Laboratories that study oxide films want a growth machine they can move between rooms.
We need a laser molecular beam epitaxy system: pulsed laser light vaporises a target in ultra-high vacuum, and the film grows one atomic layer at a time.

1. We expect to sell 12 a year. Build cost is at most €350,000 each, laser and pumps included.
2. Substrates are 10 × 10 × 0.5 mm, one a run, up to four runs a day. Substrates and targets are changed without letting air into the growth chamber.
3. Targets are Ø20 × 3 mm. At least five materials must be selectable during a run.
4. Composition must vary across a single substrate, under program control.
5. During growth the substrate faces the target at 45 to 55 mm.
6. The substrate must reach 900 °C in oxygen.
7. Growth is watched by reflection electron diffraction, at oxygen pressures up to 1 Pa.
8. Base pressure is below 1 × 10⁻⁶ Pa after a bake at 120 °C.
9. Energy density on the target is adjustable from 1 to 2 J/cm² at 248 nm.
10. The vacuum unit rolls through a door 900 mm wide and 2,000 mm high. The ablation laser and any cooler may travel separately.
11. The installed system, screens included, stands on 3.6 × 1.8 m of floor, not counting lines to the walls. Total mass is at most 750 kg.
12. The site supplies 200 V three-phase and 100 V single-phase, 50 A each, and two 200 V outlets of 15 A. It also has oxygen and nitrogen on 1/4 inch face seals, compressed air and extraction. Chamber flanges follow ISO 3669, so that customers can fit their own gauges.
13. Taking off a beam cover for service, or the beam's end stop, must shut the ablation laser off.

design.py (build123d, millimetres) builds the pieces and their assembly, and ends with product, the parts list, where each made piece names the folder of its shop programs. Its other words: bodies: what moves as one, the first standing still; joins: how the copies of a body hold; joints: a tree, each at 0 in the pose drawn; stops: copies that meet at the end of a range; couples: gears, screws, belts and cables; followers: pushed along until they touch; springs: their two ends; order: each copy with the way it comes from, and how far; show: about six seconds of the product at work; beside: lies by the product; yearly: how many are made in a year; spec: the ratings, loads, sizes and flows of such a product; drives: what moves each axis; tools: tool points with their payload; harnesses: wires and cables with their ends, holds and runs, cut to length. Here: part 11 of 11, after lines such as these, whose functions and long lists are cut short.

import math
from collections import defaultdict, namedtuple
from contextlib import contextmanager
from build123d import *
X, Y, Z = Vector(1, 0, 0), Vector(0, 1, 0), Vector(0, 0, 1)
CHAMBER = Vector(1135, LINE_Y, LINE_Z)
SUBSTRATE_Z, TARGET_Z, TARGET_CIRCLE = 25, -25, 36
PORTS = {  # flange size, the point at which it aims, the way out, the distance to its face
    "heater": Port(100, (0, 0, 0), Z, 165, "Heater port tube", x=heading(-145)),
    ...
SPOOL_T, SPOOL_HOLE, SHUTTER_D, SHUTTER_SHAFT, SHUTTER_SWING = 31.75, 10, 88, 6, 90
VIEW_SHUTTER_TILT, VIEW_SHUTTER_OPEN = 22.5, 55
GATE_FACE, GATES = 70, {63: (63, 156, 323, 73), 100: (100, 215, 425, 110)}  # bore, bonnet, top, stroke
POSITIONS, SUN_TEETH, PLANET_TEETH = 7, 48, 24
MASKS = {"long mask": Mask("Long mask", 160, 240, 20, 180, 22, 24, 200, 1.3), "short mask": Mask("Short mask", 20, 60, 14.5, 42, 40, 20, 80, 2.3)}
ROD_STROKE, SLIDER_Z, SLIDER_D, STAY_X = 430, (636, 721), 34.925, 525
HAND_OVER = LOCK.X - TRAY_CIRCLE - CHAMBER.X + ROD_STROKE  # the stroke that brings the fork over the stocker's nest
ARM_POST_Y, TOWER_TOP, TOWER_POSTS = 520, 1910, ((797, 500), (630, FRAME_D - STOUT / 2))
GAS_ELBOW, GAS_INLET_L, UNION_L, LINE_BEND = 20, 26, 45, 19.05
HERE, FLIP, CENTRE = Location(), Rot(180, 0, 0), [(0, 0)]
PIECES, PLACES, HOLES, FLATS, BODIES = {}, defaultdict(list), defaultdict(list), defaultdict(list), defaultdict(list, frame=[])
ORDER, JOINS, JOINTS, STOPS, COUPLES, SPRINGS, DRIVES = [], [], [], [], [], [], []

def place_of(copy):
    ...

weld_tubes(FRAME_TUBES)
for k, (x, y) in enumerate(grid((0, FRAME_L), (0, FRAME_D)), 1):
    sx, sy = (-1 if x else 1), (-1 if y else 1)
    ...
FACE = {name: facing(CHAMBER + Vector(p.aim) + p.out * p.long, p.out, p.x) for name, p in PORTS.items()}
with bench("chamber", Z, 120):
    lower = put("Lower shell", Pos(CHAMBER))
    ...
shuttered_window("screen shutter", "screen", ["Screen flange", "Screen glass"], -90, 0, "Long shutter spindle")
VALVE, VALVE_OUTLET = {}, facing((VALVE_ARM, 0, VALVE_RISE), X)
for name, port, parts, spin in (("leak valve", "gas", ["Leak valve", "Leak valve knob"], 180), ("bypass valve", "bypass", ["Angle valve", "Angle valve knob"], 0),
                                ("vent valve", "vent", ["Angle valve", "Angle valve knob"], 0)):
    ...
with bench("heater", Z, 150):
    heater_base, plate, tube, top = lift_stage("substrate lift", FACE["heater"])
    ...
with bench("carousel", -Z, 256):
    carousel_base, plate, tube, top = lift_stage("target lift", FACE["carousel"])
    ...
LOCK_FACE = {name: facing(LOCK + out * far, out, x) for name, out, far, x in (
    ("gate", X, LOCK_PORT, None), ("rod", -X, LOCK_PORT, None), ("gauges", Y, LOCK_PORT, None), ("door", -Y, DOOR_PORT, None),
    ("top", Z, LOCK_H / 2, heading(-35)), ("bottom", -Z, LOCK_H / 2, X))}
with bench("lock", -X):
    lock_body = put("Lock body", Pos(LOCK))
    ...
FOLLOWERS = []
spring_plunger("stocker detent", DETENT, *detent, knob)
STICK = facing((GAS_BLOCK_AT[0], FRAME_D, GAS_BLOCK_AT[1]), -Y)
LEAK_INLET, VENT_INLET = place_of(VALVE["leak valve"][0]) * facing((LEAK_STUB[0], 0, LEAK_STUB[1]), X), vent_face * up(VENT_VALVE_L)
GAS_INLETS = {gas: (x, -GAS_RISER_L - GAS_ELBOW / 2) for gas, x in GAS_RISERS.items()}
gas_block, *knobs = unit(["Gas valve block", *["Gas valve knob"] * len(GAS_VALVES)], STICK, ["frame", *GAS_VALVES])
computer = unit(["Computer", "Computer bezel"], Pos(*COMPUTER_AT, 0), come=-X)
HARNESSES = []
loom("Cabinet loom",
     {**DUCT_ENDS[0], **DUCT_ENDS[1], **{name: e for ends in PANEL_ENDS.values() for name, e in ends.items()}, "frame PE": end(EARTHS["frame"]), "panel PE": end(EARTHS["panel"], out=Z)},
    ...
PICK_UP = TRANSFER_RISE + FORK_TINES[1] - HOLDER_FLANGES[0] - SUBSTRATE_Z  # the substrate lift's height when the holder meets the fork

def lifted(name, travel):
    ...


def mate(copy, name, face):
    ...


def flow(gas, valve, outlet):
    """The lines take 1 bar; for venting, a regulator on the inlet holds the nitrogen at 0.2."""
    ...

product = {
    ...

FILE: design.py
    "pieces": PIECES, "bodies": BODIES, "joins": JOINS, "joints": JOINTS, "stops": STOPS, "couples": COUPLES, "springs": SPRINGS, "drives": DRIVES, "followers": FOLLOWERS,
    "beside": computer,
    "tools": [{"on": stage, "at": CHAMBER + Z * SUBSTRATE_Z, "payload_kg": 0.05},
              {"on": disc, "at": CHAMBER + Z * TARGET_Z, "payload_kg": 0.3},
              {"on": "Transfer fork-1", "at": place_of("Transfer fork-1").position, "payload_kg": 0.1}],
    "harnesses": HARNESSES,
    "order": ORDER,
    "show": [{"move": {"stocker turn": 180, "lock rotor": 720, "main rotor": 720, "gun rotor": 720, "main gate": GATES[100][3]}, "seconds": 0.6},
             {"move": {"lock gate": GATES[63][3], "view shutter": SHUTTER_SWING - VIEW_SHUTTER_OPEN, **lifted("substrate lift", PICK_UP + 2)}, "seconds": 0.4},
             {"move": {"transfer": HAND_OVER}, "seconds": 0.3},
             {"move": {"transfer": ROD_STROKE}, "seconds": 1},
             {"move": lifted("substrate lift", PICK_UP), "seconds": 0.3},
             {"move": lifted("substrate lift", PICK_UP + 2), "seconds": 0.3},
             {"move": {"transfer": 0}, "seconds": 0.9},
             {"move": {"lock gate": 0, "main gate": 0, "bypass valve": 360, "oxygen valve": 360, "leak valve": 180, "screen shutter": SHUTTER_SWING,
                       **lifted("substrate lift", 0), **lifted("target lift", 10)}, "seconds": 0.5},
             {"move": {"target index": -2 * 360 / POSITIONS, "substrate turn": 90}, "seconds": 0.6},
             {"move": {"target spin": 360, "long mask": MASKS["long mask"].stroke, "short mask": MASKS["short mask"].stroke}, "seconds": 1.2, "steady": True},
             {"move": {"target spin": 540, "long mask": 0, "short mask": 0, "door screw": 3600}, "seconds": 0.6, "steady": True},
             {"move": {"door": 90, **lifted("stocker lift", 33)}, "seconds": 0.8}],
    "spec": {"size": [None, None, TOWER_TOP],
             "grams": 610000,
             "volts": 200, "watts": 6000, "mbar": 6.7e-9, "bake_c": 150, "meets": ["O2"],
             "vacuum": [lower, upper, lock_body],
             "wetted": [lower, upper, lock_body, stage, holder, disc, shield],
             "flows": [flow("oxygen", "oxygen valve", LEAK_INLET), flow("nitrogen", "nitrogen valve", LEAK_INLET), flow("nitrogen", "vent gas valve", VENT_INLET)],
             "mates": [*[mate(FLANGE[name], f"CF{PORTS[name].size} flange", FACE[name])
                         for name in ("carousel", "heater", "screen", "pump", "transfer", "laser", "long mask", "ion gauge", "gun")],
                       mate(LOCK_FLANGE["top"], "CF100 flange", LOCK_FACE["top"]), mate(LOCK_FLANGE["rod"], "CF63 flange", LOCK_FACE["rod"]),
                       mate(VALVE["vent valve"][0], "KF16 flange", place_of(VALVE["vent valve"][0]) * VALVE_OUTLET),
                       *[mate(gas_block, "face seal 1/4 male", STICK * Pos(*spot, -GAS_INLET_L) * FLIP) for spot in GAS_INLETS.values()]]},
}
